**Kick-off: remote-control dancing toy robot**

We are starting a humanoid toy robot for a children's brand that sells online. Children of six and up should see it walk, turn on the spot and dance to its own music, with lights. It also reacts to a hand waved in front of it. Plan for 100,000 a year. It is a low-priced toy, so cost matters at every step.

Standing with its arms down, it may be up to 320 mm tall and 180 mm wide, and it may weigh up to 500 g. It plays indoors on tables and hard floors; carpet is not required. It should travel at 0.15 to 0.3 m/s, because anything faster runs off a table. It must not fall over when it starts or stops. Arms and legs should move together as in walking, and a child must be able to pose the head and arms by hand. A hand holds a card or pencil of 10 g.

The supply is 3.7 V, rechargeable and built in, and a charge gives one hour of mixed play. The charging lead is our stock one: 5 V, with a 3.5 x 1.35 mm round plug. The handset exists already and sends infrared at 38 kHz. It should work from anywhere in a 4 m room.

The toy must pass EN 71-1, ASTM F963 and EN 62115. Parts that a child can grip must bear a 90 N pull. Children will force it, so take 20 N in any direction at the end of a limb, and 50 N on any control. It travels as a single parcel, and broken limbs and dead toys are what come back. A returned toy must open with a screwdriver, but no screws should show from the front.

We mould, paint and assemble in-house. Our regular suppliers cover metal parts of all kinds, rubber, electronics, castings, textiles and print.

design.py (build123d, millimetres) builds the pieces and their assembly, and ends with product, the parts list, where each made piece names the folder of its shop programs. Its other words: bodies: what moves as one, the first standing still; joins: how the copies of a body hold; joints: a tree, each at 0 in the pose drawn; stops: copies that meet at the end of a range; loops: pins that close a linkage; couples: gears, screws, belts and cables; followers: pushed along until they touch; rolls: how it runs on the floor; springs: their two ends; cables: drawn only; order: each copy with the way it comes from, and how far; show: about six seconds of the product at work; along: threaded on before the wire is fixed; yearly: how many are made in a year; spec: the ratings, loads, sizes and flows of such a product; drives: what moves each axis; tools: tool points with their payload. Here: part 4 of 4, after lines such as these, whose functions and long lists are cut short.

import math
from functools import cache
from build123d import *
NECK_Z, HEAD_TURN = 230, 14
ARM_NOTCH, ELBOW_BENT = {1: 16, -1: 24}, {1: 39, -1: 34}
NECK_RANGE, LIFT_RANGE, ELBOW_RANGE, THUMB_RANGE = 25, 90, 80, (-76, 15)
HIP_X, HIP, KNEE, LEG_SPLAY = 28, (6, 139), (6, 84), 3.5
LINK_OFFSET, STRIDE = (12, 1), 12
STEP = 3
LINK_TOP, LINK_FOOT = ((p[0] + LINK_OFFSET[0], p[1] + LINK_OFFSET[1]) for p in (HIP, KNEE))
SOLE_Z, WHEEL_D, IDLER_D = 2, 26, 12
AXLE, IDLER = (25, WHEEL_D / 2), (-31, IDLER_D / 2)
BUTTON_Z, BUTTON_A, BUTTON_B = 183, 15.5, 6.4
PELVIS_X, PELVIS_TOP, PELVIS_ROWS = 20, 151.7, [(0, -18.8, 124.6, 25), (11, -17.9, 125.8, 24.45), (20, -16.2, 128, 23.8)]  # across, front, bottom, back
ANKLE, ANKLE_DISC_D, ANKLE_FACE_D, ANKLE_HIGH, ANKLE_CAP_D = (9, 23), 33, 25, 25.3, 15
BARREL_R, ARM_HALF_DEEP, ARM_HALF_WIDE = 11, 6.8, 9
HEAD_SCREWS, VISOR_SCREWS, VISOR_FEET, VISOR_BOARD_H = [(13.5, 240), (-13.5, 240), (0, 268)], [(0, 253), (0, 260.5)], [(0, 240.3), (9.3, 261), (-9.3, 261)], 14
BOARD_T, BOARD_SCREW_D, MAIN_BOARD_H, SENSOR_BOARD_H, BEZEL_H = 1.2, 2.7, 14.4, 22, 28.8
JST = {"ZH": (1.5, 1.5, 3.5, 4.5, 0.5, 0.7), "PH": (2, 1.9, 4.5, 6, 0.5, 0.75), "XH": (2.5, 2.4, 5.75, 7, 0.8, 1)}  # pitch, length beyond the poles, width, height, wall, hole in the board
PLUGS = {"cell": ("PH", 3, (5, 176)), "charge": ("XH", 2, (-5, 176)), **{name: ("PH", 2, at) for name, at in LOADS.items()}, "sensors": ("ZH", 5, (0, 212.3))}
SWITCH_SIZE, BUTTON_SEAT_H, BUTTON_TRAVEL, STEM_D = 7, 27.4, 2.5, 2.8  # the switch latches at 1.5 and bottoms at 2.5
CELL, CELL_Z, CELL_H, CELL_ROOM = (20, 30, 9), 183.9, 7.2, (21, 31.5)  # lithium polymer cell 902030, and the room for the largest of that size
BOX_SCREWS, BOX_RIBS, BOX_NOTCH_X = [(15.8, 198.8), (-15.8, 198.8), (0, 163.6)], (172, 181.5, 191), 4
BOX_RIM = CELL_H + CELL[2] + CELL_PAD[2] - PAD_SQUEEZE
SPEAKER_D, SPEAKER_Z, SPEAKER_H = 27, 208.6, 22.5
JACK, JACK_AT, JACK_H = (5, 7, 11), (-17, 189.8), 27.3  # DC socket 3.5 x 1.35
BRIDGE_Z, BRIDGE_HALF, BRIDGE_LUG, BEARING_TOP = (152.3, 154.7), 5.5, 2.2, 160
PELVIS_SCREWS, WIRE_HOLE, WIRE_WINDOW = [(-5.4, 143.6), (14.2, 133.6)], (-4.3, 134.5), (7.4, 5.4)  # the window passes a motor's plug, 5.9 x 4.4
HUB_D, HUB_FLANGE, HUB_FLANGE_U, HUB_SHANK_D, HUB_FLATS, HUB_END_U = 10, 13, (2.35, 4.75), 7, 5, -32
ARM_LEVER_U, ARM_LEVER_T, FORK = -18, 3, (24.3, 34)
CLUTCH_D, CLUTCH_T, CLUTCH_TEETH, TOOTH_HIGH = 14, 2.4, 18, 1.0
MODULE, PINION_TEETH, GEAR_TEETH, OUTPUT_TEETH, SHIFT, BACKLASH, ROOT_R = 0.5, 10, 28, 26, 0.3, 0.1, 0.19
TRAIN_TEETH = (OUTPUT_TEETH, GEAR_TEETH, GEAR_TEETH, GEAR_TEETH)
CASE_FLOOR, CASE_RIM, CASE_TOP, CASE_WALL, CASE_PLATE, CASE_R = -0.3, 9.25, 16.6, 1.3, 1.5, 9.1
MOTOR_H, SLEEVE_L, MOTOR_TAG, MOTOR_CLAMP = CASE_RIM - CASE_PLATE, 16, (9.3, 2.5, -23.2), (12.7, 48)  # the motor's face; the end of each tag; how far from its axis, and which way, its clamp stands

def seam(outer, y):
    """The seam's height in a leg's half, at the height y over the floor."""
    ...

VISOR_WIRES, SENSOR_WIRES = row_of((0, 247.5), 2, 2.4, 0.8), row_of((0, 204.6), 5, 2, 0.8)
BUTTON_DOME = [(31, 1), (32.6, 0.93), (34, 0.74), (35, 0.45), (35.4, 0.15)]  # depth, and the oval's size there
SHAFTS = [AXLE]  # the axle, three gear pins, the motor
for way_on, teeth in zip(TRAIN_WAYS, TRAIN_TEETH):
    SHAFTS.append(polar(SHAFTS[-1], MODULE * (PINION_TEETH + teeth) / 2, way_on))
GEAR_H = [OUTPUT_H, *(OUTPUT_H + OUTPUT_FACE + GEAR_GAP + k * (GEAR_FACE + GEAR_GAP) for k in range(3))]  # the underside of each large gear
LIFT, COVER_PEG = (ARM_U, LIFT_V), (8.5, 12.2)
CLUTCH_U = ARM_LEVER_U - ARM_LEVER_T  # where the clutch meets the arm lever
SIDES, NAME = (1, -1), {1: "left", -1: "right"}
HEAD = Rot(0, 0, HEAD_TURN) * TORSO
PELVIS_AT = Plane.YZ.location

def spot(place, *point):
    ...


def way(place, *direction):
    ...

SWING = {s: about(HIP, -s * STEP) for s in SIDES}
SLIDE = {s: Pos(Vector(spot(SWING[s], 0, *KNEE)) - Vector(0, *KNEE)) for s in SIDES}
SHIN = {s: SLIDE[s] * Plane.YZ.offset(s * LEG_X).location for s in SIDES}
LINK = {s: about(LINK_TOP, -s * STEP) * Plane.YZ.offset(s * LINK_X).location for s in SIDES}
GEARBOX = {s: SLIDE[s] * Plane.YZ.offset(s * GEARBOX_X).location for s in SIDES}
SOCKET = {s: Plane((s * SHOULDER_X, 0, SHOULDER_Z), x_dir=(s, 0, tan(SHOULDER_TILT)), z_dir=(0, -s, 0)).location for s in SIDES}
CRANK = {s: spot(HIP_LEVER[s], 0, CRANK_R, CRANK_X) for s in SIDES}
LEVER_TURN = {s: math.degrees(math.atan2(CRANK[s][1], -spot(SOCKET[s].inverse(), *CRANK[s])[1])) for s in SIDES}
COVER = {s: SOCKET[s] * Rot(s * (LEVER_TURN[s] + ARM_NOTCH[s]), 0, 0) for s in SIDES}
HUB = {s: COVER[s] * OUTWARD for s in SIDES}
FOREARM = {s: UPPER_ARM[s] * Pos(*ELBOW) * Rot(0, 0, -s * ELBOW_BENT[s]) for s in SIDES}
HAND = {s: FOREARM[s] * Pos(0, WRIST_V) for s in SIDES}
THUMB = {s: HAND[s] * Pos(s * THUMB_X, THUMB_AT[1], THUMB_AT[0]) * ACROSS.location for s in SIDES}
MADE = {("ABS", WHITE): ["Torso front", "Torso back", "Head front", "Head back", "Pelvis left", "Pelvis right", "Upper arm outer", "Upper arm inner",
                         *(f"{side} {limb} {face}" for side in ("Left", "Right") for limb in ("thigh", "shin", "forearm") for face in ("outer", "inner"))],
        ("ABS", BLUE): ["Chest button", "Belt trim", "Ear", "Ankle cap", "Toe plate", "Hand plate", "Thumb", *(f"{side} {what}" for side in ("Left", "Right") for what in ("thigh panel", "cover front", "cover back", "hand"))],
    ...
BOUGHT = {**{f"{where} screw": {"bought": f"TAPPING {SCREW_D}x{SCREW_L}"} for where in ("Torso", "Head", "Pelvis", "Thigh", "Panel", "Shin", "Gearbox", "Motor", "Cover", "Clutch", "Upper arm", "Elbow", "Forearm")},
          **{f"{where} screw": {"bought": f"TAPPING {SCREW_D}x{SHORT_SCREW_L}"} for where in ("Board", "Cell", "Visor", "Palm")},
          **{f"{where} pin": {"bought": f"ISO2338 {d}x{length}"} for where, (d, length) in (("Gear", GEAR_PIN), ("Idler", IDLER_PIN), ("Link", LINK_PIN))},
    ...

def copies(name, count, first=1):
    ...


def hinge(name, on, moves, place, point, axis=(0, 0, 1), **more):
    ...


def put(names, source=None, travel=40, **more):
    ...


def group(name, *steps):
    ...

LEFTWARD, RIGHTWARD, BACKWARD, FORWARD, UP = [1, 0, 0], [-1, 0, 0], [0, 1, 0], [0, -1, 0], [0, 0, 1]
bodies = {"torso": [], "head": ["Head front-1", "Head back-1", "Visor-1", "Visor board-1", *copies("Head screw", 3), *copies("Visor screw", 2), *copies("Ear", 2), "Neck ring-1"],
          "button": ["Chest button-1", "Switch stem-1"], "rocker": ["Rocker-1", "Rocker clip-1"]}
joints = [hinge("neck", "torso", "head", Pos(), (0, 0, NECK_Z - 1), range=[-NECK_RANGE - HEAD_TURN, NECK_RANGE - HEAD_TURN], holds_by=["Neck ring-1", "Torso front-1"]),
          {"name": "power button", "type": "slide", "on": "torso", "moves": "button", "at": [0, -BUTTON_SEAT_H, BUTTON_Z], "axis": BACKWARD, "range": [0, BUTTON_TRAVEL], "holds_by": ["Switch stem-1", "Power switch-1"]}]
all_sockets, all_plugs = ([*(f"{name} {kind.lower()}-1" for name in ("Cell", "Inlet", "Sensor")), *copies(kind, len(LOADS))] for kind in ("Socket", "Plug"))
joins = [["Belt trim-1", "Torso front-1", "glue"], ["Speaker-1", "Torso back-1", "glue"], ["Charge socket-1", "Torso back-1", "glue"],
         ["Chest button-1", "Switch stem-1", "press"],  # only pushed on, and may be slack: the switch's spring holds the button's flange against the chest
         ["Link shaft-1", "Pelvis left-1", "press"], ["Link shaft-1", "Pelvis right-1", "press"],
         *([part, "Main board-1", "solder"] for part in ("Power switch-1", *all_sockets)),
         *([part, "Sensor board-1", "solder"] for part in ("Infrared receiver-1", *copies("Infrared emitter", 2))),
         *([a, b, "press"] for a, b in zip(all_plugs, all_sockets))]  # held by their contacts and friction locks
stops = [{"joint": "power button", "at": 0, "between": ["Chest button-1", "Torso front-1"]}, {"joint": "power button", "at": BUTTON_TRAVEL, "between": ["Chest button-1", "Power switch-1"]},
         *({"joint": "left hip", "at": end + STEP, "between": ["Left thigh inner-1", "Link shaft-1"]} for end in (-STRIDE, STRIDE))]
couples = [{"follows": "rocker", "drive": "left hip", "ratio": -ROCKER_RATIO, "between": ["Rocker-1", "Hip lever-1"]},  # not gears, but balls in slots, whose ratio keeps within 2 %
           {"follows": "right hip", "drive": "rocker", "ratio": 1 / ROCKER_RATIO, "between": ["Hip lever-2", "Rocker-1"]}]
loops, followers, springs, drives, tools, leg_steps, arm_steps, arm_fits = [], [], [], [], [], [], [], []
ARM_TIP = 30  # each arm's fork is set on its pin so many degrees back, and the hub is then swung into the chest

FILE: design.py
for n, s in enumerate(SIDES, 1):
    side, Side, out, inward = NAME[s], NAME[s].title(), [s, 0, 0], [-s, 0, 0]
    its = lambda *names: [f"{name}-{n}" for name in names]
    own = lambda *names: [f"{Side} {name}-1" for name in names]
    each = lambda name, count: copies(name, count, 1 + count * (n - 1))
    gears = [*its("Final gear"), *each("Compound gear", 2)]
    bodies |= {f"{side} thigh": [*own("thigh outer", "thigh inner", "thigh panel"), *each("Thigh screw", 2), *its("Hip lever"), *(["Panel screw-1"] if s < 0 else [])], f"{side} link": its("Leg link"),
               f"{side} shin": [*own("shin outer", "shin inner"), *each("Shin screw", 4), *each("Gearbox screw", 3), *each("Gear pin", 3),
                                *its("Ankle cap", "Toe plate", "Idler pin", "Link pin", "Gear case", "Gear cover", "Motor", "Motor washer", "Motor screw")],
               f"{side} wheel": its("Axle", "Output gear", "Drive wheel", "Tyre"), **{f"{side} gear {k}": [gears[k - 1]] for k in (1, 2, 3)}, f"{side} rotor": its("Motor shaft", "Motor pinion"), f"{side} idler": its("Idler"),
               f"{side} arm lever": its("Arm lever"), f"{side} clutch": its("Clutch"),
               f"{side} shoulder": [*own("cover front", "cover back"), *its("Cover screw", "Lift ring", "Shoulder hub", "Clutch spring", "Clutch washer", "Clutch screw")],
               f"{side} upper arm": its("Upper arm outer", "Upper arm inner", "Upper arm screw", "Elbow screw", "Elbow ring"), f"{side} forearm": [*own("forearm outer", "forearm inner"), *its("Forearm screw")],
               f"{side} hand": [*own("hand"), *its("Wrist ring", "Hand plate", "Palm screw", "Thumb pin")], f"{side} thumb": its("Thumb", "Thumb ring")}
    joints += [hinge(f"{side} hip", "torso", f"{side} thigh", PELVIS_AT, (*HIP, s * PELVIS_X), **({"range": [STEP - STRIDE, STEP + STRIDE], "holds_by": "load"} if s > 0 else {})),  # the two foot drives move and hold the stride, through the floor
               hinge(f"{side} knee", f"{side} thigh", f"{side} shin", SHIN[s], (*KNEE, s * seam(True, KNEE[1]))),
               hinge(f"{side} link", "torso", f"{side} link", LINK[s], (*LINK_TOP, 0)),
               hinge(f"{side} wheel", f"{side} shin", f"{side} wheel", GEARBOX[s], (*AXLE, CASE_FLOOR + 0.7)),
               *(hinge(f"{side} gear {k}", f"{side} shin", f"{side} gear {k}", GEARBOX[s], (*SHAFTS[k], GEAR_H[k])) for k in (1, 2, 3)),
               hinge(f"{side} rotor", f"{side} shin", f"{side} rotor", GEARBOX[s], (*SHAFTS[4], MOTOR_H)),
               hinge(f"{side} idler", f"{side} shin", f"{side} idler", SHIN[s], (*IDLER, s * seam(True, IDLER[1]))),
               hinge(f"{side} arm swing", "torso", f"{side} arm lever", HUB[s], (0, 0, CLUTCH_U + ARM_LEVER_T / 2), (0, 0, s)),
               hinge(f"{side} shoulder", f"{side} arm lever", f"{side} shoulder", HUB[s], (0, 0, CLUTCH_U + ARM_LEVER_T / 2), (0, 0, s), holds_by=its("Clutch", "Arm lever")),
               {"name": f"{side} clutch", "type": "slide", "on": f"{side} shoulder", "moves": f"{side} clutch", "at": spot(HUB[s], 0, 0, CLUTCH_U - CLUTCH_T / 2), "axis": way(HUB[s], 0, 0, -1), "range": [0, TOOTH_HIGH + 0.2]},
               hinge(f"{side} arm lift", f"{side} shoulder", f"{side} upper arm", COVER[s], (*LIFT, 0), range=[0, LIFT_RANGE], holds_by=its("Lift ring", "Upper arm outer")),
               hinge(f"{side} elbow", f"{side} upper arm", f"{side} forearm", FOREARM[s], (0, 0, 0), (0, 0, -s), range=[-ELBOW_BENT[s], ELBOW_RANGE - ELBOW_BENT[s]], holds_by=[*its("Elbow ring"), *own("forearm inner")]),
               hinge(f"{side} wrist", f"{side} forearm", f"{side} hand", HAND[s], (0, 1, 0), (0, s, 0), holds_by=[*its("Wrist ring"), *own("forearm outer")]),
               hinge(f"{side} thumb", f"{side} hand", f"{side} thumb", THUMB[s], (0, 0, 0), range=list(THUMB_RANGE), holds_by=[*its("Thumb ring"), *own("hand")])]
    loops.append({"between": [f"{side} link", f"{side} shin"], "at": spot(LINK[s], *LINK_FOOT, 0), "axis": LEFTWARD})
    train = [(f"{side} wheel", *its("Output gear")), *((f"{side} gear {k}", gears[k - 1]) for k in (1, 2, 3)), (f"{side} rotor", *its("Motor pinion"))]
    couples += [{"follows": b[0], "drive": a[0], "ratio": -teeth / PINION_TEETH, "between": [b[1], a[1]]} for a, b, teeth in zip(train, train[1:], TRAIN_TEETH)]
    followers += [{"joint": f"{side} arm swing", "between": its("Arm lever", "Hip lever"), "pushed": True}, {"joint": f"{side} clutch", "between": its("Clutch", "Arm lever"), "toward": -1}]
    springs.append({"copy": f"Clutch spring-{n}", "from": [f"{side} shoulder", spot(HUB[s], 0, 0, HUB_END_U)], "to": [f"{side} clutch", spot(HUB[s], 0, 0, CLUTCH_U - CLUTCH_T)]})
    drives.append({"joint": f"{side} wheel", "by": its("Motor", "Motor shaft"), "rated": 0.024, "peak": 0.1, "speed": 945})  # 0.6 mN m at the motor, and 2.5 stalled behind its fuse; 57 to 1, 70 % efficient
    tools.append({"on": f"{Side} hand-1", "at": spot(HAND[s], 0, -16, -5), "payload_kg": 0.01})
    joins += [*([[*own("thigh panel", "thigh outer"), "glue"]] if s > 0 else []), [*its("Ankle cap"), *own("shin outer"), "glue"], [*its("Motor pinion", "Motor shaft"), "press"], [*its("Output gear", "Axle"), "press"],
              [*its("Drive wheel", "Axle"), "press"], [*its("Thumb pin"), *own("hand"), "press"], [*its("Link pin"), *own("shin outer"), "press"], *([pin, *its("Gear case"), "press"] for pin in each("Gear pin", 3)),
              [*its("Tyre", "Drive wheel"), "snap"]]  # stretched over the wheel's rib
    leg_steps += [
        group(f"{side} axle", put(its("Axle")), put(its("Output gear"), LEFTWARD, 20)),
        group(f"{side} wheel", put(its("Drive wheel")), put(its("Tyre"), RIGHTWARD, 15)),
        group(f"{side} gearbox", put(its("Gear case")), put(its("Motor", "Motor shaft"), RIGHTWARD), put(its("Motor washer"), RIGHTWARD, 10), put(its("Motor screw"), RIGHTWARD, 20), put(its("Motor pinion"), LEFTWARD, 15),
              put(each("Gear pin", 3), LEFTWARD, 20), put(f"@{side} axle", LEFTWARD), *(put(gear_name, LEFTWARD, 20) for gear_name in gears),
              put(its("Gear cover"), LEFTWARD, 15), put(each("Gearbox screw", 3), LEFTWARD, 20), put(f"@{side} wheel", RIGHTWARD, 25)),
        # The leg lies on its outer side. The motor's lead is laid up the open halves, and its plug passed through the window of the thigh's inner half before that is put on
        group(f"{side} leg", put(own("shin outer")), put(its("Ankle cap"), out, 10), put(its("Link pin"), inward, 20), put(f"@{side} gearbox", inward, 50), put(its("Idler pin"), inward, 30), put(its("Idler"), inward, 30), put(its("Toe plate"), inward, 20),
              put(own("thigh outer"), inward), put(its("Leg link"), inward, 20), put(own("thigh inner"), inward), put(each("Thigh screw", 2), inward, 30), put(own("shin inner"), inward), put(each("Shin screw", 4), inward))]
    away, toward, front, back = way(HAND[s], 0, 0, 1), way(HAND[s], 0, 0, -1), way(COVER[s], 0, 0, s), way(COVER[s], 0, 0, -s)
    arm_steps += [
        group(f"{side} thumb", put(its("Thumb")), put(its("Thumb ring"), way(HAND[s], s, 0, 0), 8)),
        group(f"{side} hand", put(own("hand")), put(f"@{side} thumb", toward, 15), put(its("Thumb pin"), way(HAND[s], s, 0, 0), 25), put(its("Hand plate"), away, 15), put(its("Palm screw"), toward, 25), put(its("Wrist ring"), way(HAND[s], 0, 1, 0), 8)),
        group(f"{side} forearm", put(own("forearm outer")), put(f"@{side} hand", toward, 30), put(own("forearm inner"), toward, 20), put(its("Forearm screw"), toward, 25)),
        group(f"{side} upper arm", put(its("Upper arm outer")), put(f"@{side} forearm", toward, 30), put(its("Elbow ring"), toward, 12), put(its("Upper arm inner"), toward, 20), put(its("Elbow screw", "Upper arm screw"), toward, 25)),
        group(f"{side} arm", put(own("cover front")), put(its("Shoulder hub"), back, 20), put(f"@{side} upper arm", back, 30), put(its("Lift ring"), back, 12), put(own("cover back"), back, 25), put(its("Cover screw"), back, 30),
              *(put(its(name), toward, 25) for name in ("Arm lever", "Clutch", "Clutch spring", "Clutch washer", "Clutch screw")))]
    tipped = SOCKET[s] * Rot(s * (LEVER_TURN[s] - ARM_TIP), 0, 0)
    arm_fits.append({"put": [f"@{side} arm"], "turn": {"at": CRANK[s], "axis": way(HUB[s], 0, 0, s), "angle": -ARM_TIP}, "path": [way(tipped, 0, 12, 0), [0, 90, 0]]})
joints.append(hinge("rocker", "torso", "rocker", Pos(), (0, HIP[0], (BRIDGE_Z[0] + BEARING_TOP) / 2)))

nape = way(HEAD, 0, 0, -1)
order = [
    *leg_steps, *arm_steps,
    group("head", put("Head front-1"), put("Visor-1", nape, 35), put("Visor board-1", nape, 25), put(copies("Visor screw", 2), nape, 30), put(copies("Ear", 2), nape, 20), put("Head back-1", nape, 25),
          put(copies("Head screw", 3), nape, 30), put("Neck ring-1", [0, 0, -1], 8)),
    group("sensor board", put("Sensor board-1"), put(["Infrared receiver-1", *copies("Infrared emitter", 2)], FORWARD, 10)),
    group("main board", put("Main board-1"), put(["Power switch-1", "Switch stem-1"], FORWARD, 10), put(all_sockets, BACKWARD, 10), put("Chest button-1", FORWARD, 12)),
    group("chest", put("Torso front-1"), put("Belt trim-1", FORWARD, 15), put("Sensor bezel-1", BACKWARD), put("@sensor board", BACKWARD), put(copies("Board screw", 2, 4), BACKWARD), put("@main board", BACKWARD),
          put(copies("Board screw", 3), BACKWARD)),
    group("cell", put("Cell box-1"), put("Cell-1", BACKWARD, 15), put("Cell pad-1", BACKWARD, 10), put("Cell lid-1", BACKWARD, 10)),
    group("back", put("Torso back-1"), put("Speaker-1", FORWARD, 30), put("Charge socket-1", FORWARD, 30), put("@cell", FORWARD, 30), put(copies("Cell screw", 3), FORWARD, 30)),
    group("left pelvis", put("Pelvis left-1"), put("Link shaft-1", RIGHTWARD, 60)),
    group("rocker", put("Rocker bridge-1"), put("Rocker-1", UP, 20), put("Rocker clip-1", RIGHTWARD, 10)),
    # The left leg lies on its outer side, and all the rest is stacked on the hip shaft. Each motor's plug goes through the window of its pelvis half, and out between the rails, before the two are pushed together
    group("legs", put("@left leg"), put("Hip shaft-1", LEFTWARD, 80), put("Left thigh panel-1", LEFTWARD, 12), put("@left pelvis", RIGHTWARD, 70), put("Hip lever-1", RIGHTWARD, 70), put("@rocker", RIGHTWARD),
          put("Hip lever-2", RIGHTWARD), put("Pelvis right-1", RIGHTWARD), put(copies("Pelvis screw", 2), RIGHTWARD), put("@right leg", RIGHTWARD), {"put": ["Hip clip-1"], "path": [[0, -5.4, 0], [-10, 0, 0]]},
          put("Right thigh panel-1", RIGHTWARD, 12), put("Panel screw-1", RIGHTWARD, 20)),
    # The chest lies on its face, and each limb rests in it once it is laid in. The back shell's three leads are 100 mm long or more, and are plugged in while it is held aside
    put("@chest"), put("@legs", BACKWARD, 90), *arm_fits, put("@head", BACKWARD, 50), put(all_plugs, BACKWARD), put("@back", BACKWARD), put(copies("Torso screw", 6), BACKWARD)]

# Rails: VBAT, the cell behind its protection and the 2 A fuse F1, 3.7 V. VCC, the same behind Q11 and Q12 (4 A each), which the power switch's 0.04 mA turns on and a plugged-in charger turns off:
# either stops both motors. +3V0, regulator U4, 0.25 A. +5V, the charge socket behind D3 (a reversed adaptor), and F4 and D4 (one over 5.6 V): 0.21 A through charger U3, which reads the cell's thermistor.
# Left and right motor (0.27 A running, 0.82 A stalled): H-bridges Q1 to Q4 and Q5 to Q8 (4 A), resetting fuses F2 and F3 (hold 0.35 A, trip 0.7 A), plugs J3 and J4 (2 A), 26 AWG through shin, knee, thigh, hip and waist.
# Resistors R1 and R2, 0.1 ohm, under the two bridges show controller U1 each motor's current. It cuts off a motor that takes more than 0.4 A for 0.25 s, as when hair is wound in.
# Speaker: Q9, J5. Visor lamps: Q10, J6, through the neck. Infrared emitters and receiver: pins of controller U1, J7. Cell: J1. Charge socket: J2. There are no brakes, encoders or fans.
# Pin 1 of each socket lies toward -x. It is plus on those of the cell, the charge socket and the visor, and takes the red wire.
DOWN, PAIR, ABREAST = [0, 0, -1], ("red", "black"), (0, 1.2, 0)


def loom(d, colours, *stations):
    """Wires side by side, through stations of (body, place, point, heading, step from wire to wire). Their ways are."""
    return [{"d": d, "finish": f"{colour} plastic", "through": [[body, spot(place, *(Vector(point) + Vector(step) * (k - (len(colours) - 1) / 2))), way(place, *Vector(heading).normalized())]
                                                               for body, place, point, heading, step in stations]} for k, colour in enumerate(colours)]


def in_torso(point, heading, step=(1.2, 0, 0)):
    return "torso", Pos(), point, heading, step


def at_plug(name, side=1):
    series, _, (x, z) = PLUGS[name]
    return in_torso((x, JST[series][3] + 2 - MAIN_BOARD_H, z), FORWARD, (side * JST[series][0], 0, 0))


cables = [
    *loom(1, ("red", "yellow", "black"), *(in_torso(*station) for station in (
        ((-BOX_NOTCH_X, BOX_RIM - 2.4, CELL_Z + CELL[1] / 2), UP), ((-5.5, 14, 204), (-0.7, -0.2, 1), (0.8, 0.9, 0)), ((-13, 13, 206.5), RIGHTWARD, ABREAST), ((-18, 13, 212.5), UP, ABREAST),
        ((-13, 13, 218.5), LEFTWARD, ABREAST), ((-6.5, 11, 219), (1, -0.8, 0), (0.8, 1, 0)), ((-3.5, 6.5, 214.5), DOWN), ((0, 4, 203), (0.4, -0.1, -1)), ((4, 4, 188), DOWN), ((5, 4.4, 173), DOWN), ((5, 0.9, 169), FORWARD), ((5, -2.5, 172.6), UP))), at_plug("cell")),
    *loom(0.8, PAIR, in_torso((JACK_AT[0], JACK_H - JACK[2], JACK_AT[1]), FORWARD, (2.4, 0, 0)), *(in_torso(*station) for station in (
        ((-16.5, 8, 191), FORWARD), ((-16.5, -5, 191), FORWARD), ((-16.5, -11, 197), UP), ((-16, -11.3, 212), UP), ((-14.5, -8.4, 215.5), BACKWARD), ((-13, -5.4, 212), DOWN), ((-12, -5.2, 201), DOWN),
        ((-8, 3, 190), DOWN), ((-5, 3.5, 180), DOWN))), at_plug("charge")),
    *loom(0.8, ("yellow", "yellow"), in_torso((3, SPEAKER_H - 2.85, SPEAKER_Z + 9.8), FORWARD, (3, 0, 0)), *(in_torso(*station) for station in (
        ((5, 15, 218.4), (1, -1, 0), (0.9, 0.9, 0)), ((13, 13, 218.4), LEFTWARD, ABREAST), ((18.5, 13, 211.5), DOWN, ABREAST), ((13, 13, 204.5), RIGHTWARD, ABREAST), ((6, 11.5, 204.5), (-1, -0.8, 0), (-0.8, 1, 0)),
        *((point, heading, (-1.2, 0, 0)) for point, heading in (((3.5, 8, 208.5), UP), ((3.5, 8, 215), UP), ((4.5, 4.5, 219), FORWARD), ((5.5, 1, 215), DOWN), ((5.5, 1, 203), DOWN),
                                                                ((7.5, 2, 192), DOWN), ((10, -0.8, 188.5), FORWARD), ((9.5, -3, 193), UP))))), at_plug("speaker", -1)),
    *loom(0.8, PAIR, ("head", HEAD, (0, VISOR_WIRES[0][1], VISOR_BOARD_H), (0, 0, -1), (2.4, 0, 0)), ("head", HEAD, (0, 236, -1), (0, -1, 0), (1.2, 0, 0)), in_torso((0, 1.5, 219), DOWN),
          in_torso((-4, 1, 207), DOWN), at_plug("visor")),
    *loom(0.8, ("white", "yellow", "black", "red", "blue"), *(in_torso((0, y, z), heading, (2, 0, 0)) for y, z, heading in (
        (-SENSOR_BOARD_H, SENSOR_WIRES[0][1], BACKWARD), (-18.7, 208, UP), (-18.7, 215.3, UP), (-15.2, 218.9, BACKWARD), (-7.9, 218.9, BACKWARD), (-4.6, 215.6, DOWN))), at_plug("sensors"))]
for s in SIDES:
    lower, upper, (motor_y, motor_z), along = f"{NAME[s]} shin", f"{NAME[s]} thigh", SHAFTS[4], (0, -1.2, 0)
    cables += loom(1, PAIR, (lower, GEARBOX[s], (motor_y + MOTOR_TAG[0], motor_z, MOTOR_H + MOTOR_TAG[2]), (1, 0, 0), (0, 2 * MOTOR_TAG[1], 0)), (lower, GEARBOX[s], (motor_y + 16, motor_z + 9, -14), (0, 1, 0.3), (-1.2, 0, 0)),
                   (lower, SLIDE[s], (s * 31, 2, 58), (0, -0.5, 1), along), (upper, SWING[s], (s * 31.7, -5.5, 78), UP, along), (upper, SWING[s], (s * 29, -6, 112), UP, along),
                   (upper, SWING[s], (s * 28.3, -4.3, 127), UP, along), (upper, SWING[s], (s * 22, *WIRE_HOLE), (-s, 0, 0), along), in_torso((s * 15, *WIRE_HOLE), (-s, 0, 0), along),
                   in_torso((s * 8.5, 0.4, 143), UP, along), in_torso((s * 9.5, -2.5, 172), UP, (s * 0.9, -0.9, 0)), in_torso((s * 7, -0.5, 183), UP, (s * 1.3, 0, 0)), at_plug(f"{NAME[s]} motor", s))

pose = lambda **angles: {f"{NAME[s]} {joint.replace('_', ' ')}": angle for joint, angle in angles.items() for s in SIDES}
show = [{"move": {"power button": BUTTON_TRAVEL}, "seconds": 0.25}, {"light": True, "move": {"power button": 0}, "seconds": 0.25},
        *({"move": {"roll": 45 * (k + 1), "left hip": STEP + STRIDE * (-1) ** k}, "seconds": 0.6} for k in range(4)),
        {"move": {"left hip": STEP, "neck": -NECK_RANGE - HEAD_TURN + 2, **pose(arm_lift=70, elbow=35, thumb=-40)}, "seconds": 0.9},
        {"move": {"roll": 100, "left hip": STEP + STRIDE / 2, "neck": NECK_RANGE - HEAD_TURN - 2, **pose(arm_lift=15, shoulder=-100, wrist=90)}, "seconds": 1.1},
        {"move": {"roll": 0, "left hip": 0, "neck": 0, **pose(arm_lift=0, shoulder=0, elbow=0, wrist=0, thumb=0)}, "seconds": 1.1}]

HAND_FORCE, PULL, PUSH = 20, 90, 50  # N: a child's hand across the end of a limb, the pull that a toy must bear, and a thumb on the button
loads = [{"joint": "left hip", "newton_metres": HAND_FORCE * (HIP[1] - KNEE[1]) / 1000}, {"joint": "left elbow", "newtons": HAND_FORCE}, {"joint": "left arm lift", "newtons": HAND_FORCE},
         {"on": "Left cover front-1", "newtons": PULL, "way": way(HUB[1], 0, 0, 1), "at": spot(COVER[1], *LIFT, ARM_HALF_DEEP)},
         *({"on": "Left shin outer-1", "newtons": HAND_FORCE, "way": heading, "at": spot(SHIN[1], ANKLE[0], SOLE_Z + 4, ANKLE_HIGH - 1)} for heading in (FORWARD, LEFTWARD)),
         {"on": "Chest button-1", "newtons": PUSH, "way": BACKWARD, "at": [0, -BUTTON_DOME[-1][0], BUTTON_Z]}]

product = {
    "name": "Remote-control dancing toy robot", "yearly": 100000,
    "pieces": {**{name: {"folder": name.lower().replace(" ", "_"), "material": material, "finish": finish} for (material, finish), names in MADE.items() for name in names}, **BOUGHT},
    "bodies": bodies, "joins": joins, "joints": joints, "stops": stops, "loops": loops, "couples": couples, "followers": followers, "springs": springs, "drives": drives, "tools": tools, "cables": cables, "order": order,
    "rolls": {"along": FORWARD, "wheels": [[f"{NAME[s]} {joint}", f"{copy}-{n}"] for n, s in enumerate(SIDES, 1) for joint, copy in (("wheel", "Tyre"), ("idler", "Idler"))]},
    "show": show, "spec": {"size": [160, None, 274], "grams": 470, "volts": 3.7, "run_hours": 1, "loads": loads}}  # the mass is an estimate for the bare robot
